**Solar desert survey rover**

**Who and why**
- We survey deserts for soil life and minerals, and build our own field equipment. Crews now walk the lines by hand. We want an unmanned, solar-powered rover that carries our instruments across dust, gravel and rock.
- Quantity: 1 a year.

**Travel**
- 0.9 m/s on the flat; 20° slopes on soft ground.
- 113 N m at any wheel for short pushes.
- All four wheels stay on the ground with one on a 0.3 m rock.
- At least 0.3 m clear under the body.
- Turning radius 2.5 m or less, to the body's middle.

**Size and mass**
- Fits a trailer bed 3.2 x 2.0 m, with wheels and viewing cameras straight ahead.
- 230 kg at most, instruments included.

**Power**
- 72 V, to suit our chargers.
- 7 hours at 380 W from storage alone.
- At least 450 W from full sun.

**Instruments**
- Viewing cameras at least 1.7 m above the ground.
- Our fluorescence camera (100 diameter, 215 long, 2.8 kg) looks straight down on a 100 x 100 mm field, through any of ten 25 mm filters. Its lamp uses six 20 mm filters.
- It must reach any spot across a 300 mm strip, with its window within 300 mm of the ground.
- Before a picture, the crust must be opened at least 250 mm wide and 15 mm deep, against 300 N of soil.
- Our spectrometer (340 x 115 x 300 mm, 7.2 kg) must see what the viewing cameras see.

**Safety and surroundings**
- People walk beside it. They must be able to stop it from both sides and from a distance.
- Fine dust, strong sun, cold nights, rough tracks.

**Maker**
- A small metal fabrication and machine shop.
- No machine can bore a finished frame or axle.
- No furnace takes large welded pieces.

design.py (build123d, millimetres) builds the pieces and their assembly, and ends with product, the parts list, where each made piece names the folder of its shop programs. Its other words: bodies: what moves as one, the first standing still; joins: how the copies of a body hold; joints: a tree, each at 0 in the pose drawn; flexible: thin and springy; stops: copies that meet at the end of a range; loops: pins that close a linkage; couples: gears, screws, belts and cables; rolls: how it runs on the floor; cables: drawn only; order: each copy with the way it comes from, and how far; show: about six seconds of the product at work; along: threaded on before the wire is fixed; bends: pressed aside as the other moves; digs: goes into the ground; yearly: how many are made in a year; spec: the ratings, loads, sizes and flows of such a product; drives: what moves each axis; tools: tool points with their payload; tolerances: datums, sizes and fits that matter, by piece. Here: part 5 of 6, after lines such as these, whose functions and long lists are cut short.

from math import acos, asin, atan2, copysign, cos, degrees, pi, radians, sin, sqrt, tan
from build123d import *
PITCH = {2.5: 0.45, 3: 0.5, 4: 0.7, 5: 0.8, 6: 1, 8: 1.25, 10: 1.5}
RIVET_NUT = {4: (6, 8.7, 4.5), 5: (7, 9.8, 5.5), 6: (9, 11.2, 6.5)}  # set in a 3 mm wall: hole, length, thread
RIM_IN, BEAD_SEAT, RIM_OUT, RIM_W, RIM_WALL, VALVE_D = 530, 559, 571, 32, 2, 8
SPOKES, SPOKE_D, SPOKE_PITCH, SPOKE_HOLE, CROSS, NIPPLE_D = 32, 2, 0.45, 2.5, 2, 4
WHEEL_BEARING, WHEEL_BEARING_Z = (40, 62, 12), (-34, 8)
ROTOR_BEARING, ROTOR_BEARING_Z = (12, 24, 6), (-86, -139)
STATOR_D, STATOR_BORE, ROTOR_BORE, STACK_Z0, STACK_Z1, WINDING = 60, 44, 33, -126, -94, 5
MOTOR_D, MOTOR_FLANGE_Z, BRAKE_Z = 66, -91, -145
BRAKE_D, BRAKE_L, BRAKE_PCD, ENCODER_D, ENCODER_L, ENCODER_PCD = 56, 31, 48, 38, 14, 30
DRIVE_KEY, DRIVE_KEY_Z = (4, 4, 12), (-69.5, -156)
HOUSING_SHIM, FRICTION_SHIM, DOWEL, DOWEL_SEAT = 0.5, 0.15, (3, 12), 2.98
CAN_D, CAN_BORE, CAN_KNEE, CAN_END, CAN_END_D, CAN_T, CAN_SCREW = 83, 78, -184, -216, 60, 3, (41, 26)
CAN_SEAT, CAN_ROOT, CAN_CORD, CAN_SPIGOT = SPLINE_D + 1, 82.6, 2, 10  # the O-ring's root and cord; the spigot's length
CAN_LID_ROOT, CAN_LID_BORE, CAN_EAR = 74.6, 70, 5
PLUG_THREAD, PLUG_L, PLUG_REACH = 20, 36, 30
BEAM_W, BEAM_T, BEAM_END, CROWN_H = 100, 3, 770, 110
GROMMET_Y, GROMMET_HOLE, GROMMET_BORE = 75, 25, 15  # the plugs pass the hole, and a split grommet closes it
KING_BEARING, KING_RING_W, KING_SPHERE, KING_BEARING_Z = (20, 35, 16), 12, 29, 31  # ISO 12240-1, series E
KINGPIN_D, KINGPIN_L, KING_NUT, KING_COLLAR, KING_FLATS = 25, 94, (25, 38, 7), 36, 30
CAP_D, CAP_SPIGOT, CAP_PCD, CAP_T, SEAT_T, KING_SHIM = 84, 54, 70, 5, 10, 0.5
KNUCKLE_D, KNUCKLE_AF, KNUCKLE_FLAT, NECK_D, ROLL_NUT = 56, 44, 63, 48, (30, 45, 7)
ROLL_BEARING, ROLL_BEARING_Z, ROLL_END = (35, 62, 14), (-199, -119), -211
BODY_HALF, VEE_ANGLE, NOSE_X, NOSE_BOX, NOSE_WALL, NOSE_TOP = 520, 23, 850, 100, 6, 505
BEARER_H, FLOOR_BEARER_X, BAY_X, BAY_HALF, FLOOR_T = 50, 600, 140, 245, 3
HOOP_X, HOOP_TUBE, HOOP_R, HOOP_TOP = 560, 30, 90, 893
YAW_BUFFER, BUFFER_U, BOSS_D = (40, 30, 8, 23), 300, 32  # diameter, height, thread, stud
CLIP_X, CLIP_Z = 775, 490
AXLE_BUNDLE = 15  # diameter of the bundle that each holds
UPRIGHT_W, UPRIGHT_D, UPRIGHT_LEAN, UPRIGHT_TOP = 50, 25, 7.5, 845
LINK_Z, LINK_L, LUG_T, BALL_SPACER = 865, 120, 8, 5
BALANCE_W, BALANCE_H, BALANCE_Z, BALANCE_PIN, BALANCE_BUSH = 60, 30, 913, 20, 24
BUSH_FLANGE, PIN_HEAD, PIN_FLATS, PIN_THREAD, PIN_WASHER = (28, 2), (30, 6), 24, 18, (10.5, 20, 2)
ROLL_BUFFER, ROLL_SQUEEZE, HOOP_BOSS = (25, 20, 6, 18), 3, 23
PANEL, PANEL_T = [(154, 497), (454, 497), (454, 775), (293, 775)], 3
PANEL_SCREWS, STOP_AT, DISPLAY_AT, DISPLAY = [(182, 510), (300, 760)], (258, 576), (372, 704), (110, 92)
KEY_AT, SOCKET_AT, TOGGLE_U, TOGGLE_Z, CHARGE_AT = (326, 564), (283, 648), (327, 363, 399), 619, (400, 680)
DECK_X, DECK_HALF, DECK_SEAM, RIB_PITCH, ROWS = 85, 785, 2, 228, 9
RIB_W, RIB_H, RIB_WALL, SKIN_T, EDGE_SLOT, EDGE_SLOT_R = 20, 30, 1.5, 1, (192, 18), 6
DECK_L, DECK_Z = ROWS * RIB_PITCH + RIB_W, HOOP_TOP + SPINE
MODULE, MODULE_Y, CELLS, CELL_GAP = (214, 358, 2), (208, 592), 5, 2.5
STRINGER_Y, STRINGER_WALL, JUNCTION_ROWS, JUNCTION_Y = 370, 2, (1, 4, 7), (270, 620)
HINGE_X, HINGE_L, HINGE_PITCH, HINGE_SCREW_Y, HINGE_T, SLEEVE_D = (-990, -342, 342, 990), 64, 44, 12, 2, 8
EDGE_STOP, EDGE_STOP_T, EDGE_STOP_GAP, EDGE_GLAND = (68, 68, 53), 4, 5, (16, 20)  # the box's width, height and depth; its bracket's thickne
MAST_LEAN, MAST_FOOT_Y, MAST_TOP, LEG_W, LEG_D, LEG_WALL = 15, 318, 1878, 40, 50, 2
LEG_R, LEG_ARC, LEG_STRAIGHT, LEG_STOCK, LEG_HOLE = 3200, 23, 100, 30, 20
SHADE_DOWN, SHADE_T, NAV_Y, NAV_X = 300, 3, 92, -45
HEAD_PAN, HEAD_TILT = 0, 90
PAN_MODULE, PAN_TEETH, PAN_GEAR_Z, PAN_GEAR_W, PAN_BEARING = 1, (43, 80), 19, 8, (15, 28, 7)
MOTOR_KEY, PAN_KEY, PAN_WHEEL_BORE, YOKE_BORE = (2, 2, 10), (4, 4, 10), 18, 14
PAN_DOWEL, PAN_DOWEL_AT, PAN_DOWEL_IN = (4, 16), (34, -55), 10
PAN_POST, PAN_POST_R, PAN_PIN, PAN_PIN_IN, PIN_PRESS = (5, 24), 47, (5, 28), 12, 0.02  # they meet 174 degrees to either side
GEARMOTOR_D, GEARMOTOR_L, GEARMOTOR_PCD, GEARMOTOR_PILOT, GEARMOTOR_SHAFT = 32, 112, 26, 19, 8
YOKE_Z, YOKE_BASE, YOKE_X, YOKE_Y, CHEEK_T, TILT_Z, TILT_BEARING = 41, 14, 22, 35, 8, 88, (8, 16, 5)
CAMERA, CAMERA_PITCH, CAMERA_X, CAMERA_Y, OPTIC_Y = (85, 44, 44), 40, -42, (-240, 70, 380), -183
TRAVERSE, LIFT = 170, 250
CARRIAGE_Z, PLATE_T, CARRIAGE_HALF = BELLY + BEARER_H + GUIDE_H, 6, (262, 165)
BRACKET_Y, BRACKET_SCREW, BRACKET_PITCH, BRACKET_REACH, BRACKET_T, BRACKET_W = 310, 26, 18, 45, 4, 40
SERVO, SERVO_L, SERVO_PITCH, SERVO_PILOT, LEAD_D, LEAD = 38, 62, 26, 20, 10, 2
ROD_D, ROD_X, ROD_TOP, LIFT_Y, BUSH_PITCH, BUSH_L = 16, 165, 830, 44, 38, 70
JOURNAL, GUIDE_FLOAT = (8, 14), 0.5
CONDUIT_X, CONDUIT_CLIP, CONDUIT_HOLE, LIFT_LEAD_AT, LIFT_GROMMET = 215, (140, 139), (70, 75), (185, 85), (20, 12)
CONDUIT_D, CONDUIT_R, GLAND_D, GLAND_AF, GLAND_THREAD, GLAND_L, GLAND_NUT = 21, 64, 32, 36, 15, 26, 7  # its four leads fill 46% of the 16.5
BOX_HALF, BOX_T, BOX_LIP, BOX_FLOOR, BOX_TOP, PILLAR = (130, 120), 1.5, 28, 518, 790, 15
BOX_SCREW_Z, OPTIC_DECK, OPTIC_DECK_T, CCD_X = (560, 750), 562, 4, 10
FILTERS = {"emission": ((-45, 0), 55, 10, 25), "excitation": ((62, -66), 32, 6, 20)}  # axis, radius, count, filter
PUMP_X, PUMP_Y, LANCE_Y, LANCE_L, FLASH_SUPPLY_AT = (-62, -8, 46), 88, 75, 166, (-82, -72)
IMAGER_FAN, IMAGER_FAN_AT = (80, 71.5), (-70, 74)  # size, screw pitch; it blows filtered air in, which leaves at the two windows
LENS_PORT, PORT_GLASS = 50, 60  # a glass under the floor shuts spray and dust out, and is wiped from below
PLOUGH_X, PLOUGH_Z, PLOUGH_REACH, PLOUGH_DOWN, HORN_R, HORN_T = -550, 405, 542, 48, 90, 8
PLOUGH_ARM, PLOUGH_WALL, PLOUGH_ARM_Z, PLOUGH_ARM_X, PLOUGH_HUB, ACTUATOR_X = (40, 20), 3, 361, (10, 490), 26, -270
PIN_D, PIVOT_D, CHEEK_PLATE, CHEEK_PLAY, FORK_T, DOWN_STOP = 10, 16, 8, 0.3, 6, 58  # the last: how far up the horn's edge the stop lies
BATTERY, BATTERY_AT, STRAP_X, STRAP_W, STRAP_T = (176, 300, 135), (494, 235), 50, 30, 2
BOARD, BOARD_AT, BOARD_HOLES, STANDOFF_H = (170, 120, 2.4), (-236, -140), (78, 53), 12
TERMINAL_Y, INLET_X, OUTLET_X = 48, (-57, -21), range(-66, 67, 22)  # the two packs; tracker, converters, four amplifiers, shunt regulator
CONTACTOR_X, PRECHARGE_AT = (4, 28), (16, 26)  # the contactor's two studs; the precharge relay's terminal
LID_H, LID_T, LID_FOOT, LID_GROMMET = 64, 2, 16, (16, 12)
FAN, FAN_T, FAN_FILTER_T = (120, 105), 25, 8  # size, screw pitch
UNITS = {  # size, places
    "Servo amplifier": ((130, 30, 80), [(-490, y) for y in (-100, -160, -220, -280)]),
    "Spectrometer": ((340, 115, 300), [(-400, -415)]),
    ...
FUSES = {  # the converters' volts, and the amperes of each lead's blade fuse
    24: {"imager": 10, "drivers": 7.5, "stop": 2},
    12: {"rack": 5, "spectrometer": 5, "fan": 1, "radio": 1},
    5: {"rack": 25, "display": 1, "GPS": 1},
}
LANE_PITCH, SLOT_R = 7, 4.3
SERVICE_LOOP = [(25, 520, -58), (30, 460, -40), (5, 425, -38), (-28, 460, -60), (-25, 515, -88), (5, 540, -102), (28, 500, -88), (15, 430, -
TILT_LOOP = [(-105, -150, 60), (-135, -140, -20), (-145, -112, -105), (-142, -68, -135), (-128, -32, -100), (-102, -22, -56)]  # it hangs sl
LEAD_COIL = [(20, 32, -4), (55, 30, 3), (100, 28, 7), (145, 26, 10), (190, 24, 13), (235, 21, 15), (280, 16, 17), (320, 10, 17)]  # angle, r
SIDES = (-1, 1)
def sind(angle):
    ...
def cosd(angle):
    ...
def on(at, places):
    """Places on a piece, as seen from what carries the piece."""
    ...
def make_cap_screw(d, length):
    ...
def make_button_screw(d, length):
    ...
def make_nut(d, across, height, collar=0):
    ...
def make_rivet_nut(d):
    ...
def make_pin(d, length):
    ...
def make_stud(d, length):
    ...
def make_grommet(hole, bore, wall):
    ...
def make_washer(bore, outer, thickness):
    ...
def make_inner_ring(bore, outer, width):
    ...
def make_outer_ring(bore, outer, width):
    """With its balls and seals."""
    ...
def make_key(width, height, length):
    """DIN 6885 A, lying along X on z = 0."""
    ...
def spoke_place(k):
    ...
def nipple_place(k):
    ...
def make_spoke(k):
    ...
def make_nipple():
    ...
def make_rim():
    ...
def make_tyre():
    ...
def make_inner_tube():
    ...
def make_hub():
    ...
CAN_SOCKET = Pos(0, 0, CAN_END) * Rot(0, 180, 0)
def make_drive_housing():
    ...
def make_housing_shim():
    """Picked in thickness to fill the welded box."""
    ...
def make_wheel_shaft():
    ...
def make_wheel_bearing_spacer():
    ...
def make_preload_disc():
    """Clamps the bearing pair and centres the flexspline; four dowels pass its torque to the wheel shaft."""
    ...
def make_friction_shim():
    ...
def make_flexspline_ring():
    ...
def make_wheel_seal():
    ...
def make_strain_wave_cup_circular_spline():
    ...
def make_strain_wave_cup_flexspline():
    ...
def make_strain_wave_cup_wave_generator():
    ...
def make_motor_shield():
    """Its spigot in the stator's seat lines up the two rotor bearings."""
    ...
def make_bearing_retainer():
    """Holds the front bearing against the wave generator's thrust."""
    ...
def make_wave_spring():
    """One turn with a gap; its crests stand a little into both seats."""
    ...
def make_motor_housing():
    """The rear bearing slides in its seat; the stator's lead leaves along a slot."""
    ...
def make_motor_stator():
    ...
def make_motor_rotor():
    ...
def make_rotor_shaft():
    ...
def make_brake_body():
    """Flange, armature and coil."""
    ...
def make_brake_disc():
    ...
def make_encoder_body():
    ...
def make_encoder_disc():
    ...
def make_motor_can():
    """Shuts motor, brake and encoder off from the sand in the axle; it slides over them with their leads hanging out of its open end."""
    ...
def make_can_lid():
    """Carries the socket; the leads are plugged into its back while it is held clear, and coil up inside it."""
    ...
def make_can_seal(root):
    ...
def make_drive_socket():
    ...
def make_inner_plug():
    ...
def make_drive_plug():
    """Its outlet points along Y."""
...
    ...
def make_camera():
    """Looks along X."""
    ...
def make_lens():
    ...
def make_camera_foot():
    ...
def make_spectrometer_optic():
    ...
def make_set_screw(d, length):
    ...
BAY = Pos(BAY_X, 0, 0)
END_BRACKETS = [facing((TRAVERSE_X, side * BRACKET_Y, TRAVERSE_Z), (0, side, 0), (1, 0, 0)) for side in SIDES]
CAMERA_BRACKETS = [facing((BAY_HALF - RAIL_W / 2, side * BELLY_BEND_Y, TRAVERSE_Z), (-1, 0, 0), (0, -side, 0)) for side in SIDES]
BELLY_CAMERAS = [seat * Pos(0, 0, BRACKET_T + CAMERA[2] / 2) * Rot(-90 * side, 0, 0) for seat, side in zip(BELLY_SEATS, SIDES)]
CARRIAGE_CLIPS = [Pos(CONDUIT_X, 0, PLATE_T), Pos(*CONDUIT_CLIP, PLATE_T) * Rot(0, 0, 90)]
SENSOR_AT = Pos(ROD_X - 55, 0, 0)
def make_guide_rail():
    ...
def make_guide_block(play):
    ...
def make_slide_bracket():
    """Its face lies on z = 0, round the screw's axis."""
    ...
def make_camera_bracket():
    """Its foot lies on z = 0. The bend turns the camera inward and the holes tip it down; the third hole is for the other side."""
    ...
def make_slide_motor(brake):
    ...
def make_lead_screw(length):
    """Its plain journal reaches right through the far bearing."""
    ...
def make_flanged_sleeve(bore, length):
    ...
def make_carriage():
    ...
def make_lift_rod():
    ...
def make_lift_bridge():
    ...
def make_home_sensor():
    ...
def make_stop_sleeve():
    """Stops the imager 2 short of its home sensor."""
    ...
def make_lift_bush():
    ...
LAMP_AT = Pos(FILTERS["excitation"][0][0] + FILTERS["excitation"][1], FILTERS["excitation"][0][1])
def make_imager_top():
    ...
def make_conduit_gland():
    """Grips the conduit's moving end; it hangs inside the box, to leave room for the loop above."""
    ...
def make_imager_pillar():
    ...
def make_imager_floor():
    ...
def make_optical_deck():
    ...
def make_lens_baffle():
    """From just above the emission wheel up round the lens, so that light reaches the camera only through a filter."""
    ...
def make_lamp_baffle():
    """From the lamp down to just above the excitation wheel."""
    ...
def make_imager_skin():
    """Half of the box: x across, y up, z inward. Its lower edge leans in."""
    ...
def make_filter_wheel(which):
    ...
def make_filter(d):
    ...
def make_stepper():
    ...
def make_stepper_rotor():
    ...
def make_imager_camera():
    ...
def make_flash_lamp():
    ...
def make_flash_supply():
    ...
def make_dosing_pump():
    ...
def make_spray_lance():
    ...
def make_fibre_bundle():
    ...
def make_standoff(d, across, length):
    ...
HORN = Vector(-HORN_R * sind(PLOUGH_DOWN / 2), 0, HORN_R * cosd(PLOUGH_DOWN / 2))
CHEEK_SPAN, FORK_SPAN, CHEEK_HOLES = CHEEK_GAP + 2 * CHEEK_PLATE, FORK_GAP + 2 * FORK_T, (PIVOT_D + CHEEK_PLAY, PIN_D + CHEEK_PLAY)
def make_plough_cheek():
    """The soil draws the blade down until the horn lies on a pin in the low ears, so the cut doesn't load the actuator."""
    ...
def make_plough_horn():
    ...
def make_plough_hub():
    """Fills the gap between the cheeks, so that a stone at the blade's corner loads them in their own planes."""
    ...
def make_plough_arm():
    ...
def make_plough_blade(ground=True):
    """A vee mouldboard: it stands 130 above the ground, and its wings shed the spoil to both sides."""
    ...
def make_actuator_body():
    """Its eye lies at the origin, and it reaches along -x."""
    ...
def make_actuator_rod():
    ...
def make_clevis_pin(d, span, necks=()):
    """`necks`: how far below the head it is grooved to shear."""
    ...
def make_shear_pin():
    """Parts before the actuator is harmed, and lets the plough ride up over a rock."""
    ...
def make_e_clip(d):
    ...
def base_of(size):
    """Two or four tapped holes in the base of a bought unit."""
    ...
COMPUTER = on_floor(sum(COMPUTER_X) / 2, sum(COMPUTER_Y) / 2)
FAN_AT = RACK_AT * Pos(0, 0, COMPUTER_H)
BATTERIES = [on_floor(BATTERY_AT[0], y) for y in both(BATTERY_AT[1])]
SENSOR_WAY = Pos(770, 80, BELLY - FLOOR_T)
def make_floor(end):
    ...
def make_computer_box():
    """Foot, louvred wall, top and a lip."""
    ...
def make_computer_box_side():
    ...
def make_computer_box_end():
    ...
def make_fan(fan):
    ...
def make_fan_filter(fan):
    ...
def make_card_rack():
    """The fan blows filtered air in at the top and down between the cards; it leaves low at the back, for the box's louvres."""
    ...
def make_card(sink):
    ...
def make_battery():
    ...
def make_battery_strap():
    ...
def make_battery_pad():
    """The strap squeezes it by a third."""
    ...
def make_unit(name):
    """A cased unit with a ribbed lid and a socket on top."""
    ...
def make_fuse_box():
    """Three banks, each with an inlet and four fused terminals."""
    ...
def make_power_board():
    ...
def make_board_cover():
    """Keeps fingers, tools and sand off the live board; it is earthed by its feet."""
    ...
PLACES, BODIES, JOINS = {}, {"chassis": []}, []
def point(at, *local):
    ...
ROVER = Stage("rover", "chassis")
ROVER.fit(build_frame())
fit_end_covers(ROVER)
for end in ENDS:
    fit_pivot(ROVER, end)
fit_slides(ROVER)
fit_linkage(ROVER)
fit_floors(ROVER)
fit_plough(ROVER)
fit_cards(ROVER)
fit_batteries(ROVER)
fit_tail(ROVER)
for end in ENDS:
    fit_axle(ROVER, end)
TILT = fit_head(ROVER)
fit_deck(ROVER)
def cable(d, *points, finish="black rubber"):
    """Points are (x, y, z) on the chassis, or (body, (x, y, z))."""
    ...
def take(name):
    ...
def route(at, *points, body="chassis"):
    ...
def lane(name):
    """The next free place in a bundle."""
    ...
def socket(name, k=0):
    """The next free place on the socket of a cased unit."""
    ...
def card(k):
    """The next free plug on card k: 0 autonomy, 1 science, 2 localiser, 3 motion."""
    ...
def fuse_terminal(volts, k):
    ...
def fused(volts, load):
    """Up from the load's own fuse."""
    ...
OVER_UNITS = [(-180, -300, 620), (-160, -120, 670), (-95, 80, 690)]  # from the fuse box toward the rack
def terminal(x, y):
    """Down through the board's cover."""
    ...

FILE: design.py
def over_pivot(end, side):
    """From inside the beam up through a grommet, in a loop through the cover's notch, and into its clip. Gives the place in the bundle too."""
    k = take((end, side))
    dx, dy = SLOT_R * cosd(72 * k), SLOT_R * sind(72 * k)
    y, rise = side * GROMMET_Y + dy, CROWN_H / 2
    inside = route(AXLES[end], (dx, y + side * 130, dy), (dx, y + side * 35, 5 + dy), (dx, y, rise - 15), (dx, y, rise + 12), (-35, y - side * 6, rise + 62 + dx), body=end + " axle")
    held, rise = CLIP_Z + clip_screw(AXLE_BUNDLE).position.X, clip_rise(AXLE_BUNDLE)
    run = ((860, 548), (822, 524), (CLIP_X + 16, held), (CLIP_X, held), (CLIP_X - 16, held), (CLIP_X - 45, 526))
    return inside + route(ENDS[end], *[(x, side * (NOSE_BOX / 2 + rise) + dy, z + dx) for x, z in run]), dx, dy


def to_amplifier(end, y, k):
    ahead = lane("left") if end == "rear" else [(-680, copysign(30, y), 545)] if y > 0 else []
    return ([(690, copysign(30, y) - 130, 540)] if end == "rear" else []) + ahead + [(-380 if end == "rear" else -570, UNITS["Servo amplifier"][1][k][1], 530)] + socket("Servo amplifier", k)


def wire_drive(at, body):
    """Stator, brake and encoder each coil nearly a whole turn to the inner plug, so that the can's lid lifts off with it."""
    def coil(start, turns):
        return [(r * cosd(start + a), r * sind(start + a), CAN_KNEE - depth) for a, r, depth in turns]

    cable(4, *route(at, (0, 26, STACK_Z0 - WINDING), (0, 31, BRAKE_Z + 2), (0, 32.5, BRAKE_Z - 19), *coil(90, LEAD_COIL), body=body), finish="orange rubber")
    cable(3, *route(at, (BRAKE_D / 2, 0, BRAKE_Z - 22), *coil(0, LEAD_COIL), body=body))
    cable(3, *route(at, (0, -ENCODER_D / 2, BRAKE_Z - BRAKE_L - 8), *coil(-90, LEAD_COIL[1:]), body=body))


def wire_axles():
    for e, (end, at) in enumerate(AXLES.items()):
        axle = end + " axle"
        for side, hub in zip(SIDES, HUBS):
            y, k = (at * hub).position.Y, 2 * e + (side > 0)
            wire_drive(at * hub, axle)
            for d, finish, x in ((6, "orange rubber", -2.5), (4, "black rubber", 3)):
                loop, dx, dy = over_pivot(end, side)
                outlet = route(at * hub * CAN_SOCKET, (x, PLUG_REACH, PLUG_L - 10), (x, PLUG_REACH + 14, PLUG_L - 4), body=axle)
                beam = route(at, *[(u + x, side * v, w + x) for u, v, w in SERVICE_LOOP], (dx, side * 370, -28 + dy), (dx, side * 290, -14 + dy), body=axle)
                cable(d, *outlet, *beam, *loop, *to_amplifier(end, y, k), finish=finish)
        inward = lane("front") if end == "front" else [(700, 200, 560), *lane("right")]
        x, y = SENSOR_WAY.position.X, SENSOR_WAY.position.Y
        cable(3, *route(at, (-11, 0, -CROWN_H / 2 - 15), (-45, 4, -CROWN_H / 2 - 32), body=axle),
              *route(ENDS[end], (840, 60, 352), (x + 20, y, 352), (x, y, 372), (x, y, 392), (x - 25, y, 480), (x - 60, y / 2, 540)), *inward, *card(3))
        inward = lane("front") if end == "front" else [(670, 140, 560), *lane("right")]
        cable(3, *route(ENDS[end] * ROLL, (0, 0, SENSOR_FACE - 16), (0, 10, SENSOR_FACE - 34)), *inward, *card(3))


def down_mast(side, hole):
    """In at a leg's hole, down the leg and along the front beam into the body."""
    loop, dx, dy = over_pivot("front", side)
    at, entry = AXLES["front"], leg_holes(side)[hole].position + (0, 0.8 * dy, 0.8 * dx)
    arc = [Pos(dx, side * (LEG_W / 2 + LEG_R * (1 - cosd(a))), -LEG_STRAIGHT - LEG_R * sind(a)) * Rot(side * a, 0, 0) * Pos(0, dy) for a in range(LEG_ARC % 4 + 4 * hole, LEG_ARC + 1, 4)]
    run = [p.position for p in (*arc, arc[-1] * Pos(0, 0, LEG_STOCK + 35 - LEG_END))]
    return (route(at * LEGS, entry + (-22, 0, 6), entry + (-4, 0, 0), entry + (10, 0, -5), *run, body="front axle")
            + route(at * beam_top(side * MAST_FOOT_Y), (dx, dy, 0), (dx, dy - side * 5, -30), body="front axle") + loop)


def wire_head():
    axle, head = "front axle", AXLES["front"] * HEAD
    legs, back = AXLES["front"] * LEGS, -CAMERA[0] / 2 - 22
    plugs = [route(TILT * at, (back, 0, 0), (back - 30, 0, 0), body="tilt") for at in HEAD_CAMERAS]
    for k in (0, 2):
        cable(4, *plugs[k], *route(TILT, (back - 105, (CAMERA_Y[k] + CAMERA_Y[1]) / 2, 10), body="tilt"), *plugs[1][::-1])
    behind = route(head, (-85, 45, 225), (-125, 35, 70), (-100, 25, -40), body=axle)
    cable(4, *plugs[1], *behind, *down_mast(1, 0), (-710, -30, 545), *lane("front"), *card(1))
    fibre = route(TILT * OPTIC, (-41, 0, 0), (-100, 0, 0), body="tilt") + route(head, (-95, -110, 215), (-135, -5, 60), (-108, 14, -38), body=axle)
    cable(4, *fibre, *down_mast(1, 0), (-680, -130, 590), (-560, -330, 720), (-460, -410, 750), *socket("Spectrometer"), finish="grey rubber")
    tilt_motor = route(head * Rot(0, 0, HEAD_PAN) * TILT_PLATE, (-15, 0, 9 - GEARMOTOR_L), (-50, 0, 9 - GEARMOTOR_L), body="pan")
    cable(4, *tilt_motor, *route(head, *TILT_LOOP, body=axle), *down_mast(-1, 0), *lane("front"), *card(3))
    pan_motor = route(head * PAN_MOTOR, (0, 0, -GEARMOTOR_L), (0, 0, -GEARMOTOR_L - 20), (-50, 0, -GEARMOTOR_L - 25), (-100, 25, -85), body=axle)
    cable(4, *pan_motor, *down_mast(-1, 0), *lane("front"), *card(3))
    for side, at in zip(SIDES, NAV_CAMERAS):
        rise = route(legs, (-165, side * 50, -SHADE_DOWN + 5), (-100, side * 28, 55 - SHADE_DOWN), body=axle)
        cable(4, *route(legs * at, (back, 0, 0), (back - 30, 0, 0), body=axle), *rise, *down_mast(side, 1), *([(-710, -20, 560)] if side > 0 else []), *lane("front"), *card(0))


def wire_deck():
    for turn in (0, 180):
        at, boxes = Pos(DECK_X, 0, DECK_Z) * Rot(0, 0, turn), [ROW_X[k] for k in JUNCTION_ROWS]
        for y, box_y in zip(MODULE_Y, JUNCTION_Y):
            for k, x in enumerate(ROW_X):
                box, slot = boxes[k // 3], k % 3 - 1
                offset = box_y + 8 * slot
                run = [(x + copysign(70, box - x), offset, -5), (box - copysign(70, box - x), offset, -5)] if box != x else [(x + 25, (y + offset) / 2, -8)]
                cable(3, *route(at, (x, y, RIB_H + SKIN_T), (x, y, 16), *run, (box + 12 * slot, offset, -6), (box + 12 * slot, offset, RIB_H - 24)))
        for x in boxes:
            cable(5, *route(at, (x, JUNCTION_Y[1] - 25, 18), (x, JUNCTION_Y[0] + 25, 18)))
    for side in SIDES:
        at, y = Pos(DECK_X, 0, DECK_Z), side * (JUNCTION_Y[0] + 18)
        for front, rear in zip(boxes, boxes[1:]):
            cable(5, *route(at, (rear - 45, y, 16), (rear - 75, y, -6), (rear - 120, y, -12), (front + 120, y, -12), (front + 75, y, -6), (front + 45, y, 16)))
        drop = [(-660, side * 240, 840), (-690, side * 60 + 40, 700)]
        cable(6, *route(at, (boxes[0] - 45, y, 16), (boxes[0] - 75, y, -15)), *drop, *socket("Array switch"))


def wire_power():
    red, (tracker, converters, *amplifiers, shunt) = "red rubber", OUTLET_X
    ways = ([(470, -380, 590), (300, -430, 540), (-80, -410, 560), (-170, -250, 600), (-255, -90, 590)],
            [(485, 130, 630), (470, -300, 625), (300, -430, 556), (-80, -410, 576), (-160, -250, 612), (-215, -100, 590)])
    for at, run, x in zip(BATTERIES, ways, INLET_X):
        cable(12, *route(at, (0, 0, BATTERY[2] + 16), (0, 0, BATTERY[2] + 56)), *run, *terminal(x, TERMINAL_Y), finish=red)
    cable(7, *socket("Array switch")[::-1], (-650, -50, 510), *socket("Power tracker"), finish=red)
    cable(4, *socket("Array switch")[::-1], (-648, 16, 500), *socket("Coil supply"), finish=red)
    cable(7, *socket("Power tracker")[::-1], (-560, -190, 570), (-380, -200, 560), *terminal(tracker, -TERMINAL_Y), finish=red)
    for k, x in enumerate(CONTACTOR_X):
        cable(9, *terminal(x, TERMINAL_Y)[::-1], (-290, -112 + 12 * k, 545 + 10 * k), *socket("Contactor"), finish=red)
    cable(6, *terminal(*PRECHARGE_AT)[::-1], (-280, -40, 590), (-440, 50, 560), *socket("Precharge relay"), finish=red)
    cable(7, *terminal(shunt, -TERMINAL_Y)[::-1], (-165, -100, 560), (-200, 50, 560), *socket("Shunt regulator"), finish=red)
    for k, x in enumerate(amplifiers):
        cable(7, *terminal(x, -TERMINAL_Y)[::-1], (-390, -210 - 12 * k, 545), *socket("Servo amplifier", k), finish=red)
        cable(4, *card(3)[::-1], (-95, 60, 600 + 6 * k), (-200, -90, 610 + 6 * k), (-400, -100 - 50 * k, 570), *socket("Servo amplifier", k))
    cable(6, *terminal(converters, -TERMINAL_Y)[::-1], *socket("Converter", 0), finish=red)
    for k in range(2):
        cable(6, *socket("Converter", k)[::-1], (UNITS["Converter"][1][k][0] + 54, -275, 490), *socket("Converter", k + 1), finish=red)
    for k, (volts, (x, y)) in enumerate(zip(FUSES, UNITS["Converter"][1])):
        inlet = fuse_terminal(volts, 0)
        cable(10, *socket("Converter", k)[::-1], ((x + inlet[0][1][0]) / 2 + 6, (y + inlet[0][1][1]) / 2, 520 - 8 * k), *inlet, finish=red)
    cable(6, *fused(24, "drivers"), (-240, -320, 560), (-330, -200, 540), *socket("Contactor"), finish=red)
    cable(6, *socket("Contactor")[::-1], (-300, -60, 620), (-90, 60, 660), *card(3), finish=red)
    cable(6, *fused(12, "rack"), *OVER_UNITS, *card(1), finish=red)
    cable(10, *fused(5, "rack"), *OVER_UNITS, *card(0), finish=red)
    cable(5, *fused(12, "spectrometer"), (-205, -412, 680), (-300, -412, 760), *socket("Spectrometer"), finish=red)
    cable(4, *socket("Spectrometer")[::-1], (-280, -330, 770), (-90, 60, 720), *card(1))
    cable(4, *socket("Power monitor")[::-1], *lane("front"), *card(0))
    cable(4, *socket("Power monitor")[::-1], (-665, 20, 590), *socket("Power tracker"))
    cable(3, *fused(12, "fan"), *OVER_UNITS, *route(COMPUTER * FAN_AT, (160, 0, -70), (140, 0, 0), (100, 0, 14), (FAN[0] / 2, 0, 12)))
    cable(3, *socket("Gyro")[::-1], (560, 60, 570), (625, 250, 540), *lane("right"), *card(2))

def behind_panel(side, spot, depth=45):
    return route(VEES[side] * Pos(side * spot[0], spot[1], PANEL_T - depth), (0, 0, -30), (0, 0, 0))


def wire_stop():
    """24 V passes the key, the four buttons and the radio stop in two channels to the safety relay, which feeds the contactor's coil and the amplifiers' safe torque off."""
    yellow = "yellow rubber"
    cable(4, *fused(24, "stop"), (-150, -445, 500), *lane("left")[2::-1], (625, 0, 590), *behind_panel(1, KEY_AT), finish=yellow)
    cable(4, *behind_panel(1, KEY_AT)[::-1], (645, 235, 570), *behind_panel(1, STOP_AT), finish=yellow)
    cable(4, *behind_panel(1, STOP_AT)[::-1], (640, 0, 610), *behind_panel(-1, STOP_AT), finish=yellow)
    for side, at in zip((1, -1), PLACES["Edge stop"]):  # each lead takes the loop out to an edge button and back, beside the deck's stringer
        run = [(655, 225, 620), (645, 405, 790), (628, 404, 865), (592, 404, 908), (550, 404, 908), (90, 404, 908), (40, 404, 908), (-15, 428, 906), (-29, 480, 902)]
        cable(4, *behind_panel(side, STOP_AT)[::-1], *[(x, side * y, z) for x, y, z in run], *route(at, (0, 0, -EDGE_GLAND[1] - 30), (0, 0, -EDGE_GLAND[1])), finish=yellow)
    cable(4, *behind_panel(-1, STOP_AT)[::-1], (655, -20, 580), *socket("Stop receiver"), finish=yellow)
    cable(4, *socket("Stop receiver")[::-1], (660, -60, 530), *socket("Safety relay"), finish=yellow)
    cable(4, *socket("Safety relay")[::-1], (668, -310, 500), *lane("left"), (-330, -60, 600), (-460, 40, 600), *socket("Precharge relay"), finish=yellow)
    cable(4, *socket("Safety relay")[::-1], (645, -100, 550), (640, 280, 530), *lane("right"), *card(3), finish=yellow)
    cable(4, *socket("Precharge relay")[::-1], (-480, 40, 610), (-390, -60, 610), *socket("Contactor"), finish=yellow)
    cable(4, *socket("Precharge relay")[::-1], (-500, 50, 580), (-500, -60, 580), *socket("Servo amplifier", 0), finish=yellow)
    for k, (x, y) in enumerate(UNITS["Servo amplifier"][1][:-1]):
        cable(4, *socket("Servo amplifier", k)[::-1], (x + 14, y - 30, 520), *socket("Servo amplifier", k + 1), finish=yellow)
    cable(7, *behind_panel(-1, CHARGE_AT, 26)[::-1], (625, -340, 560), *lane("left")[1:], (-400, -330, 600), (-620, -60, 600), *socket("Array switch"), finish="red rubber")
    master = behind_panel(1, (TOGGLE_U[0], TOGGLE_Z), 26)[::-1]
    for name in ("Coil supply", "Array switch"):  # to its first pole, and back to the coil
        cable(4, *master, *lane("right"), (-80, 400, 505), (-80, 150, 505), *lane("front")[:0:-1], (-600, 60, 530), *socket(name))
    for at in BATTERIES:
        cable(3, *master, (580, 0.5 * at.position.Y + 150, 630), *route(at, (10, 0, BATTERY[2] + 56), (10, 0, BATTERY[2] + 16)))
    for spot, depth in ((DISPLAY_AT, 24), (SOCKET_AT, 26), *[((u, TOGGLE_Z), 26) for u in TOGGLE_U[1:]]):
        cable(3, *behind_panel(1, spot, depth)[::-1], *lane("roof"), *card(0))
    cable(3, *behind_panel(1, (DISPLAY_AT[0] - 20, DISPLAY_AT[1]), 24)[::-1], *lane("roof"), *OVER_UNITS[::-1], *fused(5, "display")[::-1], finish="red rubber")


def from_tail(piece):
    (x, y), top = {**TAIL_UNITS, **TAIL_STEMS}[piece], HOOP_TOP - 16 * (piece in TAIL_STEMS)
    k, side = take(("tail", y > 0)), copysign(1, y)
    lateral = 260 + 6 * k if y > 0 else -160 - 6 * k
    return [(x, y, top), (x, y, 855), (x - 30, (y + lateral) / 2 + side * 25, 820), (1130, lateral, 862), (800, lateral, 882), (700, lateral, 880), (640, lateral, 825)]


def wire_tail():
    receivers = {"Whip antenna": "Stop receiver", "Radio antenna": "Data radio", "GPS antenna": "GPS receiver"}
    for piece in (*TAIL_UNITS, *TAIL_STEMS):
        cable(4, *from_tail(piece), *([(650, 60, 640), *socket(receivers[piece])] if piece in receivers else [*lane("roof"), *card(2)]))
    for name, number, fuse in (("Data radio", 0, (12, "radio")), ("GPS receiver", 2, (5, "GPS"))):
        cable(4, *socket(name)[::-1], (650, 300, 530), *lane("right"), *card(number))
        cable(3, *socket(name)[::-1], (650, -200, 530), *lane("left")[:3], (-110, -445, 505), *fused(*fuse)[::-1], finish="red rubber")


def wire_bay():
    deck = OPTIC_DECK + OPTIC_DECK_T

    def inside(*points):
        return route(BAY, *points, body="imager")

    def supply():
        k = take("imager")
        return inside(*[(FLASH_SUPPLY_AT[0] + 18 * (k % 4 - 1.5), FLASH_SUPPLY_AT[1] + 16 * (k // 4) - 8, deck + 150 + z) for z in (25, 0)])

    # Two lengths of corrugated conduit take the leads: a bow from the spine to the carriage for the traverse, and a rolling loop from there to the imager's gland for the lift
    carriage, rise = BAY * Pos(0, 0, CARRIAGE_Z), clip_rise(CONDUIT_D)
    x, (hole_x, hole_y), level = BAY_X + CONDUIT_X, CONDUIT_HOLE, PLATE_T + rise
    first, second = (route(carriage * clip, (0, -8, rise), (0, 0, rise), (0, 8, rise), body="carriage") for clip in CARRIAGE_CLIPS)
    feed = [(-50, 390, 780), (30, 405, 806), (x - 60, 400, 808), (x, 330, 845), (x, 180, 878)]
    bow = route(SPINE_CLIP, (0, -25, rise), (0, 0, rise), (0, 25, rise)) + [(x, -140, 842), (x, -220, 740)] + route(carriage, (CONDUIT_X, -215, 150), (CONDUIT_X, -125, 42), body="carriage") + first
    turn = route(carriage, (CONDUIT_X - 3, 85, level), (CONDUIT_X - 28, 130, level), body="carriage")
    leg, crown = hole_y + 2 * CONDUIT_R, BOX_TOP + GLAND_THREAD + 4
    knee = [(hole_x + CONDUIT_R * (1 - sind(a)), CONDUIT_CLIP[1], level + CONDUIT_R * (1 - cosd(a))) for a in (30, 60, 90)]
    arch = [(hole_x, hole_y + CONDUIT_R * (1 + cosd(a)), crown + CONDUIT_R * sind(a)) for a in range(0, 181, 30)]
    loop = second[:2] + route(carriage, *knee, (hole_x, (CONDUIT_CLIP[1] + leg) / 2, 165), (hole_x, leg - 3, 245), body="carriage") + inside(*arch, (hole_x, hole_y, BOX_TOP), (hole_x, hole_y, BOX_TOP - GLAND_L))
    cable(CONDUIT_D, *bow)
    cable(CONDUIT_D, *loop)
    to_supply = inside((hole_x + 2, hole_y - 9, 743), (hole_x + 8, 35, 733), (hole_x + 5, -40, 745), (0, -78, 760))
    cable(8, *card(1)[::-1], *feed, *bow, *turn, *loop, *to_supply, *supply())
    cable(6, *fused(24, "imager"), *OVER_UNITS, (-75, 250, 740), *feed, *bow, *turn, *loop, *to_supply, *supply(), finish="red rubber")
    cable(3, *supply()[::-1], *inside((-95, -10, 755), (IMAGER_FAN_AT[0] - 20, IMAGER_FAN_AT[1] - IMAGER_FAN[0] / 2, BOX_TOP - 12)))
    for axis, *_ in FILTERS.values():
        cable(3, *supply()[::-1], *inside((-38, -70 if axis[0] > 0 else -42, 730), (axis[0] - 8, axis[1] - 10, deck + 75), (axis[0] - 8, axis[1], deck + 40)))
    cable(4, *supply()[::-1], *inside((0, -85, 755), (LAMP_AT.position.X, LAMP_AT.position.Y, deck + 160), (LAMP_AT.position.X, LAMP_AT.position.Y, deck + 130)))
    cable(5, *supply()[::-1], *inside((-62, -30, 735), (CCD_X - 65, 0, 680), (CCD_X - 50, 0, 675)))
    for k, x in enumerate(PUMP_X):
        cable(3, *supply()[::-1], *inside((-95, 0, 720), (-80, 50, deck + 50), (x - 8, 55, deck + 22), (x - 8, PUMP_Y - 18, deck + 20)))
        for side in SIDES:
            hose, tip = 5 * (k - 1), (CCD_X + 10 * (k - 1), side * LANCE_Y)
            ahead = [(x + 8, PUMP_Y - 18, deck + 10), (x + 8, 52 + hose, deck + 10)]
            under = [(70, 55 + hose, 536)] if side > 0 else [(75 + hose, 20, 534), (55 + hose, -45, 534)]
            down = [(88 - 3 * side, 45 + hose, deck + 22), (90 - 3 * side, 45 + hose, deck - 6), *under]
            cable(3, *inside(*ahead, *down, (*tip, 534), (*tip, BOX_FLOOR)), finish="white plastic")
    back = [*route(carriage, (CONDUIT_X, 45, level), body="carriage"), *bow[::-1], *feed[::-1]]
    cable(4, *route(carriage, (ROD_X, LIFT_Y + SERVO / 2, -45), (ROD_X + 8, 80, -38), (*LIFT_LEAD_AT, -12), (*LIFT_LEAD_AT, 16), (CONDUIT_X - 14, 80, 36), body="carriage"), *back, *card(3))
    cable(3, *route(BAY * SENSOR_AT, (0, 0, ROD_TOP + 20), (20, 0, ROD_TOP + 34), (85, 30, ROD_TOP + 20), (98, 90, 760), (98, 110, 540), body="carriage"), *back, *card(3))
    cable(4, *route(BAY * END_BRACKETS[1], (0, 0, BRACKET_T + SERVO_L), (0, 0, BRACKET_T + SERVO_L + 40)), (-55, 430, 480), *card(3))
    cable(4, *route(Pos(ACTUATOR_X, 0, PLOUGH_Z + HORN.Z), (-40, 0, 62), (-30, 0, 95), body="actuator"), (-200, 70, 590), (-90, 130, 590), *card(3))
    for side, at, camera in zip(SIDES, on(BAY, CAMERA_BRACKETS), BELLY_CAMERAS):
        lead = [*route(at * camera, (-CAMERA[0] / 2 - 22, 0, 0), (-CAMERA[0] / 2 - 42, 0, 0)), (310, side * 435, 505)]
        cable(4, *lead, *(lane("right")[2:] if side > 0 else [(-80, -420, 570), (-90, 60, 570)]), *card(2))


for wire in (wire_axles, wire_head, wire_deck, wire_power, wire_stop, wire_tail, wire_bay):
    wire()


def copies(name, piece):
    return [place * piece for place in PLACES[name]]


if __name__ == "__main__":
    assembly = Compound(children=[
        *copies("Inner spoke", make_spoke(0)),  # Inner spoke
        *copies("Outer spoke", make_spoke(2)),  # Outer spoke
        *copies("Nipple", make_nipple()),  # Nipple
        *copies("Rim", make_rim()),  # Rim
        *copies("Tyre", make_tyre()),  # Tyre
        *copies("Inner tube", make_inner_tube()),  # Inner tube
        *copies("Hub", make_hub()),  # Hub
        *copies("Drive housing", make_drive_housing()),  # Drive housing
        *copies("Housing shim", make_housing_shim()),  # Housing shim
        *copies("Wheel shaft", make_wheel_shaft()),  # Wheel shaft
        *copies("Wheel bearing spacer", make_wheel_bearing_spacer()),  # Wheel bearing spacer
        *copies("Preload disc", make_preload_disc()),  # Preload disc
        *copies("Friction shim", make_friction_shim()),  # Friction shim
        *copies("Flexspline ring", make_flexspline_ring()),  # Flexspline ring
        *copies("Wheel seal", make_wheel_seal()),  # Wheel seal
        *copies("Circular spline", make_strain_wave_cup_circular_spline()),  # Circular spline
        *copies("Flexspline", make_strain_wave_cup_flexspline()),  # Flexspline
        *copies("Wave generator", make_strain_wave_cup_wave_generator()),  # Wave generator
        *copies("Motor shield", make_motor_shield()),  # Motor shield
        *copies("Bearing retainer", make_bearing_retainer()),  # Bearing retainer
        *copies("Wave spring", make_wave_spring()),  # Wave spring
        *copies("Motor housing", make_motor_housing()),  # Motor housing
        *copies("Motor stator", make_motor_stator()),  # Motor stator
        *copies("Motor rotor", make_motor_rotor()),  # Motor rotor
        *copies("Rotor shaft", make_rotor_shaft()),  # Rotor shaft
        *copies("Brake body", make_brake_body()),  # Brake body
        *copies("Brake disc", make_brake_disc()),  # Brake disc
        *copies("Encoder body", make_encoder_body()),  # Encoder body
        *copies("Encoder disc", make_encoder_disc()),  # Encoder disc
        *copies("Motor can", make_motor_can()),  # Motor can
        *copies("Can seal", make_can_seal(CAN_ROOT)),  # Can seal
        *copies("Can lid", make_can_lid()),  # Can lid
        *copies("Lid seal", make_can_seal(CAN_LID_ROOT)),  # Lid seal
        *copies("Drive socket", make_drive_socket()),  # Drive socket
        *copies("Inner plug", make_inner_plug()),  # Inner plug
        *copies("Drive plug", make_drive_plug()),  # Drive plug
        *copies("Drive key", make_key(*DRIVE_KEY)),  # Drive key
        *copies("Drive dowel", make_pin(*DOWEL)),  # Drive dowel
        *copies("End washer", make_washer(4.3, 16, 1.2)),  # End washer
        *copies("Bearing 6908 inner ring", make_inner_ring(*WHEEL_BEARING)),  # Bearing 6908 inner ring
        *copies("Bearing 6908 outer ring", make_outer_ring(*WHEEL_BEARING)),  # Bearing 6908 outer ring
        *copies("Bearing 6901 inner ring", make_inner_ring(*ROTOR_BEARING)),  # Bearing 6901 inner ring
        *copies("Bearing 6901 outer ring", make_outer_ring(*ROTOR_BEARING)),  # Bearing 6901 outer ring
        *copies("Outer web", make_web(False)),  # Outer web
        *copies("Inner web", make_web(True)),  # Inner web
        *copies("Front top flange", make_flange(1, True)),  # Front top flange
        *copies("Rear top flange", make_flange(1, False)),  # Rear top flange
        *copies("Bottom flange", make_flange(-1, False)),  # Bottom flange
        *copies("Web rib", make_web_rib()),  # Web rib
        *copies("Mast rib", make_mast_rib()),  # Mast rib
        *copies("Cable clip", make_p_clip_band(AXLE_BUNDLE)),  # Cable clip
        *copies("Clip liner", make_p_clip_liner(AXLE_BUNDLE)),  # Clip liner
        *copies("Conduit clip", make_p_clip_band(CONDUIT_D)),  # Conduit clip
        *copies("Conduit liner", make_p_clip_liner(CONDUIT_D)),  # Conduit liner
        *copies("Kingpin seat", make_kingpin_seat()),  # Kingpin seat
        *copies("Kingpin cap", make_kingpin_cap()),  # Kingpin cap
        *copies("Kingpin", make_kingpin()),  # Kingpin
        *copies("Kingpin nut", make_slotted_nut(*KING_NUT)),  # Kingpin nut
        *copies("Roll shaft", make_roll_shaft()),  # Roll shaft
        *copies("Roll cartridge", make_roll_cartridge()),  # Roll cartridge
        *copies("Sensor cap", make_sensor_cap()),  # Sensor cap
        *copies("Roll bearing spacer", make_roll_bearing_spacer()),  # Roll bearing spacer
        *copies("Roll collar", make_roll_collar()),  # Roll collar
        *copies("Roll nut", make_slotted_nut(*ROLL_NUT)),  # Roll nut
        *copies("Potentiometer body", make_potentiometer_body()),  # Potentiometer body
        *copies("Potentiometer shaft", make_potentiometer_shaft()),  # Potentiometer shaft
        *copies("Cap plug", make_cap_plug()),  # Cap plug
        *copies("Side rail", make_side_rail()),  # Side rail
        *copies("Left vee rail", make_vee_rail(-1)),  # Left vee rail
        *copies("Right vee rail", make_vee_rail(1)),  # Right vee rail
        *copies("Buffer boss", make_buffer_boss()),  # Buffer boss
        *copies("Nose box", make_nose_box()),  # Nose box
        *copies("Floor bearer", make_bearer(False)),  # Floor bearer
        *copies("Bay bearer", make_bearer(True)),  # Bay bearer
        *copies("Middle hoop", make_hoop(True)),  # Middle hoop
        *copies("End hoop", make_hoop(False)),  # End hoop
        *copies("Hoop boss", make_hoop_boss()),  # Hoop boss
        *copies("Spine", make_spine()),  # Spine
        *copies("Corner post", make_corner_post()),  # Corner post
        *copies("Nose post", make_nose_post()),  # Nose post
        *copies("Yaw buffer", make_buffer(*YAW_BUFFER)),  # Yaw buffer
        *copies("Roll buffer", make_buffer(*ROLL_BUFFER)),  # Roll buffer
        *copies("Upright", make_upright()),  # Upright
        *copies("Upright hub", make_upright_hub()),  # Upright hub
        *copies("Roll stop", make_roll_stop()),  # Roll stop
        *copies("Upright lug", make_lug(UPRIGHT_W / 2, LINK_Z - UPRIGHT_TOP)),  # Upright lug
        *copies("Balance lug", make_lug(BALANCE_W / 2, BALANCE_Z + BALANCE_H / 2 - LINK_Z)),  # Balance lug
        *copies("Balance beam", make_balance_beam()),  # Balance beam
        *copies("Balance boss", make_balance_boss()),  # Balance boss
        *copies("Balance bush", make_balance_bush()),  # Balance bush
        *copies("Balance pin", make_balance_pin()),  # Balance pin
        *copies("Rod end body", make_rod_end_body()),  # Rod end body
        *copies("Rod end ball", make_rod_end_ball()),  # Rod end ball
        *copies("Link sleeve", make_link_sleeve()),  # Link sleeve
        *copies("Rivet nut M4", make_rivet_nut(4)),  # Rivet nut M4
        *copies("Rivet nut M5", make_rivet_nut(5)),  # Rivet nut M5
        *copies("Rivet nut M6", make_rivet_nut(6)),  # Rivet nut M6
        *copies("Ball spacer", make_washer(8.2, 11, BALL_SPACER)),  # Ball spacer
        *copies("Thin nut M8", make_nut(8, 13, 4)),  # Thin nut M8
        *copies("Lock nut M10", make_nut(10, 16, 8.4, 3)),  # Lock nut M10
        *copies("Washer M10", make_washer(*PIN_WASHER)),  # Washer M10
        *copies("Grommet", make_grommet(GROMMET_HOLE, GROMMET_BORE, BEAM_T)),  # Grommet
        *copies("Kingpin shim", make_washer(KING_SPHERE - 1, KING_BEARING[1] - 0.1, KING_SHIM)),  # Kingpin shim
        *copies("Sensor coupling", make_washer(5.6, 10.4, 10)),  # Sensor coupling
        *copies("Kingpin bearing ball", make_king_ball()),  # Kingpin bearing ball
        *copies("Kingpin bearing ring", make_king_ring()),  # Kingpin bearing ring
        *copies("Bearing 6007 inner ring", make_inner_ring(*ROLL_BEARING)),  # Bearing 6007 inner ring
        *copies("Bearing 6007 outer ring", make_outer_ring(*ROLL_BEARING)),  # Bearing 6007 outer ring
        *copies("Side cover", make_side_cover()),  # Side cover
        *copies("Front cover", make_end_cover(False)),  # Front cover
        *copies("Rear cover", make_end_cover(True)),  # Rear cover
        *copies("Cover bush", make_cover_bush()),  # Cover bush
        *copies("Right panel", make_panel(1)),  # Right panel
        *copies("Left panel", make_panel(-1)),  # Left panel
        *copies("Stop button", make_stop_button()),  # Stop button
        *copies("Key switch", make_key_switch()),  # Key switch
        *copies("Panel socket", make_panel_socket(16)),  # Panel socket
        *copies("Charge socket", make_panel_socket(19)),  # Charge socket
        *copies("Toggle switch", make_toggle_switch()),  # Toggle switch
        *copies("Display", make_display()),  # Display
        *copies("Panel nut 22", make_nut(22, 27, 5)),  # Panel nut 22
        *copies("Panel nut 12", make_nut(12, 15, 2.5)),  # Panel nut 12
        *copies("Lock nut M4", make_nut(4, 7, 3.2, 1.8)),  # Lock nut M4
        *copies("Lock nut M3", make_nut(3, 5.5, 2.4, 1.6)),  # Lock nut M3
        *copies("Crush sleeve", make_washer(4.3, SLEEVE_D, RIB_H)),  # Crush sleeve
        *copies("Mast grommet", make_grommet(LEG_HOLE, 12, LEG_WALL)),  # Mast grommet
        *copies("Mast tie", make_mast_tie()),  # Mast tie
        *copies("Deck rail", make_deck_rail()),  # Deck rail
        *copies("Deck rib", make_deck_rib()),  # Deck rib
        *copies("Deck edge", make_deck_edge()),  # Deck edge
        *copies("Deck stringer", make_deck_stringer()),  # Deck stringer
        *copies("Deck skin", make_deck_skin()),  # Deck skin
        *copies("Solar module", make_solar_module()),  # Solar module
        *copies("Junction box", make_junction_box()),  # Junction box
        *copies("Deck hinge", make_deck_hinge()),  # Deck hinge
        *copies("Stop bracket", make_stop_bracket()),  # Stop bracket
        *copies("Edge stop", make_edge_stop()),  # Edge stop
        *copies("Edge stop head", make_edge_stop_head()),  # Edge stop head
        *copies("Tail shelf", make_tail_shelf()),  # Tail shelf
        *copies("Tail crossbar", make_tail_crossbar()),  # Tail crossbar
        *copies("Tail strut", make_tail_strut()),  # Tail strut
        *copies("Tail foot", make_tail_foot()),  # Tail foot
        *copies("Tail brace", make_tail_brace()),  # Tail brace
        *copies("Tail boom", make_tail_boom()),  # Tail boom
        *copies("GPS antenna", make_gps_antenna()),  # GPS antenna
        *copies("Weather station", make_weather_station()),  # Weather station
        *copies("Weather shield", make_weather_shield()),  # Weather shield
        *copies("Sun camera", make_sun_camera()),  # Sun camera
        *copies("Sun camera plug", make_sun_camera_plug()),  # Sun camera plug
        *copies("Radio antenna", make_radio_antenna()),  # Radio antenna
        *copies("Whip antenna", make_whip_antenna()),  # Whip antenna
        *copies("Anemometer", make_anemometer()),  # Anemometer
        *copies("Wind cups", make_wind_cups()),  # Wind cups
        *copies("Left mast leg", make_mast_leg(1)),  # Left mast leg
        *copies("Right mast leg", make_mast_leg(-1)),  # Right mast leg
        *copies("Sun shade", make_sun_shade()),  # Sun shade
        *copies("Mast cap", make_mast_cap()),  # Mast cap
        *copies("Pan pinion", make_pan_gear(0, GEARMOTOR_SHAFT - 0.01)),  # Pan pinion
        *copies("Pan wheel", make_pan_gear(1, PAN_WHEEL_BORE)),  # Pan wheel
        *copies("Pan case", make_pan_case()),  # Pan case
        *copies("Pan lid", make_pan_lid()),  # Pan lid
        *copies("Pan shaft", make_pan_shaft()),  # Pan shaft
        *copies("Motor plate", make_motor_plate()),  # Motor plate
        *copies("Yoke", make_yoke()),  # Yoke
        *copies("Tilt block", make_tilt_block()),  # Tilt block
        *copies("Camera bar", make_camera_bar()),  # Camera bar
        *copies("Gearmotor", make_gearmotor()),  # Gearmotor
        *copies("Gearmotor shaft", make_gearmotor_shaft()),  # Gearmotor shaft
        *copies("Camera", make_camera()),  # Camera
        *copies("Lens", make_lens()),  # Lens
        *copies("Camera foot", make_camera_foot()),  # Camera foot
        *copies("Spectrometer optic", make_spectrometer_optic()),  # Spectrometer optic
        *copies("Tilt pin", make_pin(8, 24)),  # Tilt pin
        *copies("Pan dowel", make_pin(*PAN_DOWEL)),  # Pan dowel
        *copies("Pan stop post", make_pin(*PAN_POST)),  # Pan stop post
        *copies("Pan stop pin", make_pin(*PAN_PIN)),  # Pan stop pin
        *copies("Set screw M3x5", make_set_screw(3, 5)),  # Set screw M3x5
        *copies("Motor key", make_key(*MOTOR_KEY)),  # Motor key
        *copies("Pan key", make_key(*PAN_KEY)),  # Pan key
        *copies("Set screw M4x8", make_set_screw(4, 8)),  # Set screw M4x8
        *copies("Set screw M5x12", make_set_screw(5, 12)),  # Set screw M5x12
        *copies("Bearing 6902 inner ring", make_inner_ring(*PAN_BEARING)),  # Bearing 6902 inner ring
        *copies("Bearing 6902 outer ring", make_outer_ring(*PAN_BEARING)),  # Bearing 6902 outer ring
        *copies("Bearing 688 inner ring", make_inner_ring(*TILT_BEARING)),  # Bearing 688 inner ring
        *copies("Bearing 688 outer ring", make_outer_ring(*TILT_BEARING)),  # Bearing 688 outer ring
        *copies("Guide rail", make_guide_rail()),  # Guide rail
        *copies("Guide block", make_guide_block(0.05)),  # Guide block
        *copies("Floating block", make_guide_block(GUIDE_FLOAT)),  # Floating block
        *copies("Slide bracket", make_slide_bracket()),  # Slide bracket
        *copies("Camera bracket", make_camera_bracket()),  # Camera bracket
        *copies("Traverse motor", make_slide_motor(False)),  # Traverse motor
        *copies("Lift motor", make_slide_motor(True)),  # Lift motor
        *copies("Traverse screw", make_lead_screw(2 * BRACKET_Y + 10)),  # Traverse screw
        *copies("Lift screw", make_lead_screw(ROD_TOP + PLATE_T + 8 - CARRIAGE_Z)),  # Lift screw
        *copies("Traverse nut", make_flanged_sleeve(LEAD_D, 18)),  # Traverse nut
        *copies("Lift nut", make_flanged_sleeve(LEAD_D, 18)),  # Lift nut
        *copies("Screw bearing", make_flanged_sleeve(JOURNAL[0], 4)),  # Screw bearing
        *copies("Carriage", make_carriage()),  # Carriage
        *copies("Carriage grommet", make_grommet(*LIFT_GROMMET, PLATE_T)),  # Carriage grommet
        *copies("Lift rod", make_lift_rod()),  # Lift rod
        *copies("Lift bridge", make_lift_bridge()),  # Lift bridge
        *copies("Home sensor", make_home_sensor()),  # Home sensor
        *copies("Stop sleeve", make_stop_sleeve()),  # Stop sleeve
        *copies("Lift bush", make_lift_bush()),  # Lift bush
        *copies("Imager top", make_imager_top()),  # Imager top
        *copies("Conduit gland", make_conduit_gland()),  # Conduit gland
        *copies("Gland nut", make_nut(GLAND_D, 41, GLAND_NUT)),  # Gland nut
        *copies("Imager pillar", make_imager_pillar()),  # Imager pillar
        *copies("Imager floor", make_imager_floor()),  # Imager floor
        *copies("Optical deck", make_optical_deck()),  # Optical deck
        *copies("Lens baffle", make_lens_baffle()),  # Lens baffle
        *copies("Lamp baffle", make_lamp_baffle()),  # Lamp baffle
        *copies("Imager skin", make_imager_skin()),  # Imager skin
        *copies("Emission wheel", make_filter_wheel("emission")),  # Emission wheel
        *copies("Excitation wheel", make_filter_wheel("excitation")),  # Excitation wheel
        *copies("Emission filter", make_filter(FILTERS["emission"][3])),  # Emission filter
        *copies("Excitation filter", make_filter(FILTERS["excitation"][3])),  # Excitation filter
        *copies("Stepper", make_stepper()),  # Stepper
        *copies("Stepper rotor", make_stepper_rotor()),  # Stepper rotor
        *copies("Imager camera", make_imager_camera()),  # Imager camera
        *copies("Imager fan", make_fan(IMAGER_FAN)),  # Imager fan
        *copies("Imager filter", make_fan_filter(IMAGER_FAN)),  # Imager filter
        *copies("Port glass", make_filter(PORT_GLASS)),  # Port glass
        *copies("Flash lamp", make_flash_lamp()),  # Flash lamp
        *copies("Flash supply", make_flash_supply()),  # Flash supply
        *copies("Dosing pump", make_dosing_pump()),  # Dosing pump
        *copies("Spray lance", make_spray_lance()),  # Spray lance
        *copies("Fibre bundle", make_fibre_bundle()),  # Fibre bundle
        *copies("Sensor nut", make_nut(8, 13, 4)),  # Sensor nut
        *copies("Stop ring", make_washer(ROD_D - 0.5, 28, BOX_TOP - BUSH_L - LIFT - CARRIAGE_Z - PLATE_T)),  # Stop ring
        *copies("Deck standoff", make_standoff(4, 8, OPTIC_DECK - BOX_FLOOR - OPTIC_DECK_T)),  # Deck standoff
        *copies("Board standoff", make_standoff(3, 5.5, STANDOFF_H)),  # Board standoff
        *copies("Plough cheek", make_plough_cheek()),  # Plough cheek
        *copies("Plough horn", make_plough_horn()),  # Plough horn
        *copies("Plough hub", make_plough_hub()),  # Plough hub
        *copies("Plough arm", make_plough_arm()),  # Plough arm
        *copies("Plough blade", make_plough_blade()),  # Plough blade
        *copies("Actuator body", make_actuator_body()),  # Actuator body
        *copies("Actuator rod", make_actuator_rod()),  # Actuator rod
        *copies("Clevis pin", make_clevis_pin(PIN_D, CHEEK_SPAN)),  # Clevis pin
        *copies("Pivot pin", make_clevis_pin(PIVOT_D, CHEEK_SPAN)),  # Pivot pin
        *copies("Shear pin", make_shear_pin()),  # Shear pin
        *copies("E-clip", make_e_clip(PIN_D)),  # E-clip
        *copies("Pivot clip", make_e_clip(PIVOT_D)),  # Pivot clip
        *copies("Front floor", make_floor("front")),  # Front floor
        *copies("Rear floor", make_floor("rear")),  # Rear floor
        *copies("Computer box", make_computer_box()),  # Computer box
        *copies("Computer box side", make_computer_box_side()),  # Computer box side
        *copies("Computer box end", make_computer_box_end()),  # Computer box end
        *copies("Fan", make_fan(FAN)),  # Fan
        *copies("Fan filter", make_fan_filter(FAN)),  # Fan filter
        *copies("Card rack", make_card_rack()),  # Card rack
        *copies("Computer card", make_card(36)),  # Computer card
        *copies("Localiser card", make_card(20)),  # Localiser card
        *copies("Motion card", make_card(8)),  # Motion card
        *copies("Battery", make_battery()),  # Battery
        *copies("Battery strap", make_battery_strap()),  # Battery strap
        *copies("Battery pad", make_battery_pad()),  # Battery pad
        *copies("Clinch stud M4", make_stud(4, 12)),  # Clinch stud M4
        *copies("Clinch stud M5", make_stud(5, 12)),  # Clinch stud M5
        *copies("Lock nut M5", make_nut(5, 8, 4.7, 1.5)),  # Lock nut M5
        *copies("Servo amplifier", make_unit("Servo amplifier")),  # Servo amplifier
        *copies("Spectrometer", make_unit("Spectrometer")),  # Spectrometer
        *copies("Converter", make_unit("Converter")),  # Converter
        *copies("Power tracker", make_unit("Power tracker")),  # Power tracker
        *copies("Power monitor", make_unit("Power monitor")),  # Power monitor
        *copies("Contactor", make_unit("Contactor")),  # Contactor
        *copies("Precharge relay", make_unit("Precharge relay")),  # Precharge relay
        *copies("Shunt regulator", make_unit("Shunt regulator")),  # Shunt regulator
        *copies("Array switch", make_unit("Array switch")),  # Array switch
        *copies("Coil supply", make_unit("Coil supply")),  # Coil supply
        *copies("Fuse box", make_fuse_box()),  # Fuse box

        *copies("Stop receiver", make_unit("Stop receiver")),  # Stop receiver
        *copies("Safety relay", make_unit("Safety relay")),  # Safety relay
        *copies("Data radio", make_unit("Data radio")),  # Data radio
        *copies("GPS receiver", make_unit("GPS receiver")),  # GPS receiver
        *copies("Gyro", make_unit("Gyro")),  # Gyro
        *copies("Power board", make_power_board()),  # Power board
        *copies("Board cover", make_board_cover()),  # Board cover
        *copies("Board grommet", make_grommet(*LID_GROMMET, LID_T)),  # Board grommet
        *copies("Cap screw M5x8", make_cap_screw(5, 8)),  # Cap screw M5x8
        *copies("Button screw M4x12", make_button_screw(4, 12)),  # Button screw M4x12
        *copies("Button screw M5x16", make_button_screw(5, 16)),  # Button screw M5x16
        *copies("Button screw M4x16", make_button_screw(4, 16)),  # Button screw M4x16
        *copies("Cap screw M6x30", make_cap_screw(6, 30)),  # Cap screw M6x30
        *copies("Button screw M3x10", make_button_screw(3, 10)),  # Button screw M3x10
        *copies("Cap screw M4x20", make_cap_screw(4, 20)),  # Cap screw M4x20
        *copies("Cap screw M3x10", make_cap_screw(3, 10)),  # Cap screw M3x10
        *copies("Button screw M6x16", make_button_screw(6, 16)),  # Button screw M6x16
        *copies("Cap screw M2.5x8", make_cap_screw(2.5, 8)),  # Cap screw M2.5x8
        *copies("Button screw M4x10", make_button_screw(4, 10)),  # Button screw M4x10
        *copies("Cap screw M4x12", make_cap_screw(4, 12)),  # Cap screw M4x12
        *copies("Cap screw M3x12", make_cap_screw(3, 12)),  # Cap screw M3x12
        *copies("Cap screw M8x25", make_cap_screw(8, 25)),  # Cap screw M8x25
        *copies("Button screw M3x8", make_button_screw(3, 8)),  # Button screw M3x8
        *copies("Cap screw M3x8", make_cap_screw(3, 8)),  # Cap screw M3x8
        *copies("Cap screw M5x20", make_cap_screw(5, 20)),  # Cap screw M5x20
        *copies("Cap screw M4x25", make_cap_screw(4, 25)),  # Cap screw M4x25
        *copies("Cap screw M4x8", make_cap_screw(4, 8)),  # Cap screw M4x8
        *copies("Cap screw M3x40", make_cap_screw(3, 40)),  # Cap screw M3x40
        *copies("Cap screw M3x20", make_cap_screw(3, 20)),  # Cap screw M3x20
        *copies("Cap screw M4x40", make_cap_screw(4, 40)),  # Cap screw M4x40
        *copies("Button screw M5x12", make_button_screw(5, 12)),  # Button screw M5x12
        *copies("Button screw M3x12", make_button_screw(3, 12)),  # Button screw M3x12
        *copies("Button screw M4x45", make_button_screw(4, 45)),  # Button screw M4x45
    ])


def made(folder, material, finish="aluminium", **words):
    return {"folder": folder, "material": material, "finish": finish, **words}


def bought(name, material, finish, grams, *threads, **words):
    return {"bought": name, "material": material, "finish": finish, "grams": grams, **({"threads": sum(threads, [])} if threads else {}), **words}


def threads(places, d, depth, male=False, pitch=None):
    return [{"male": male, "d": d, "pitch": pitch or PITCH[d], "from": point(p, 0, 0, 0), "to": point(p, 0, 0, -depth)} for p in places]


def rivet_nut(d):
    _, length, thread = RIVET_NUT[d]
    return bought(f"blind rivet nut M{d}, reduced head, as set", "steel", "zinc steel", d * d / 14, threads([Pos(0, 0, thread - length)], d, thread))


ALLOY, SHEET = "aluminium 6061-T6", "aluminium 5052-H32"
SHAFT_STEEL, STAINLESS, STRUCTURAL = "alloy steel 42CrMo4", "stainless steel 303", "structural steel S355"


def spoke(name, k):
    tip = spoke_place(k).inverse() * nipple_place(k) * Pos(0, 0, RIM_WALL + 1)
    return bought(name, "stainless steel 304", "stainless steel", 6, threads([tip], SPOKE_D, 10, True, SPOKE_PITCH), flexible=True)


REDUCER = "strain wave reducer, high-torque cup component set 25, 100 to 1, 87 N m, 204 N m peak"
WHEEL_MOTOR = "frameless brushless motor 60 x 32, bore 33, 72 V, 3600 rpm, 1.4 N m, 3.8 N m peak, Hall sensors"
WHEEL_BRAKE = "spring-applied brake 1.2 N m, 24 V 9 W, bore 12, 56 x 31, with flange"
ENCODER = "modular optical encoder, 1024 lines, 5 V, bore 8"


POTENTIOMETER = "sealed servo potentiometer 10 kOhm, M10 x 1 bush, 6 mm shaft"
KING_UNIT = "spherical plain bearing GE20, 20 x 35 x 16, PTFE lined, sealed, 78 kN static"
P_CLIP = "P-clip 15 mm, band 12 wide, rubber-lined steel, M5"
CONDUIT_P_CLIP = "P-clip 21 mm, band 12 wide, rubber-lined steel, M5"
ROD_END = "rod end M8, male, right-hand, bore 8, 10 kN"


EDGE_STOP_UNIT = "emergency stop button in a sealed yellow box 68 x 68 x 53, latching, 2 NC 6 A, with two M4 inserts and an M12 gland in its back"
ANEMOMETER = "cup anemometer, reed contact, M12 base"
SUN_UNIT = "sun camera with fisheye lens and capped service plug, IEEE 1394, 12 V 2 W"
GEARMOTOR = "planetary gear motor 32, 24 V 20 W, 411 to 1, 4 N m, with absolute encoder"
CAMERA_UNIT = "colour camera, IEEE 1394, 12 V 3 W, with C-mount lens and tripod foot"


def unit(name, description, finish, grams):
    return bought(description, "aluminium case", finish, grams, threads(base_of(UNITS[name][0]), 4, 10))


GUIDE_SET = "dry-running guide set 15, 640 long: two hard-anodised rails with end stops, two fixed and two floating carriages with polymer liners"
TRAVERSE_UNIT = "servo motor 24 V 10 W, 0.16 N m, with absolute encoder and lead screw 10 x 2, 630 long, journal 8 x 14"
LIFT_UNIT = "servo motor 24 V 10 W, 0.16 N m, with encoder, 6 W spring-applied brake and lead screw 10 x 2, 386 long, journal 8 x 14"
STEPPER_UNIT = "stepper motor NEMA 11, 4 W, 0.09 N m, with index sensor"
ACTUATOR = "linear actuator 24 V 40 W, 2500 N, 4 mm/s, stroke 75, self-locking, with set limit switches and current cut-out"

product = {
    "name": "Solar desert rover",
    "yearly": 1,
    "pieces": {
        "Inner spoke": spoke("spoke 2.0 x 237, J-bend", 0),
        "Outer spoke": spoke("spoke 2.0 x 238, J-bend", 2),
        "Nipple": bought("spoke nipple 2.0 x 14", "brass", "nickel", 1, threads([Pos(0, 0, RIM_WALL + 2)], SPOKE_D, 10, pitch=SPOKE_PITCH)),
        "Rim": bought("double-wall rim 559 x 25, 32 holes", "aluminium 6061-T6", "aluminium", 620),
        "Tyre": bought("knobbly bicycle tyre 58-559", "rubber NR", "#4a4744 rubber", 950),
        "Inner tube": bought("bicycle inner tube 26 x 2.3 with rim strip, Schrader valve", "rubber", "black rubber", 230),
        "Hub": made("hub", ALLOY),
        "Drive housing": made("drive_housing", ALLOY),
        "Housing shim": made("housing_shim", "stainless steel 304", "stainless steel"),
        "Wheel shaft": made("wheel_shaft", SHAFT_STEEL, "zinc steel"),
        "Wheel bearing spacer": made("wheel_bearing_spacer", ALLOY),
        "Preload disc": made("preload_disc", SHAFT_STEEL, "steel"),
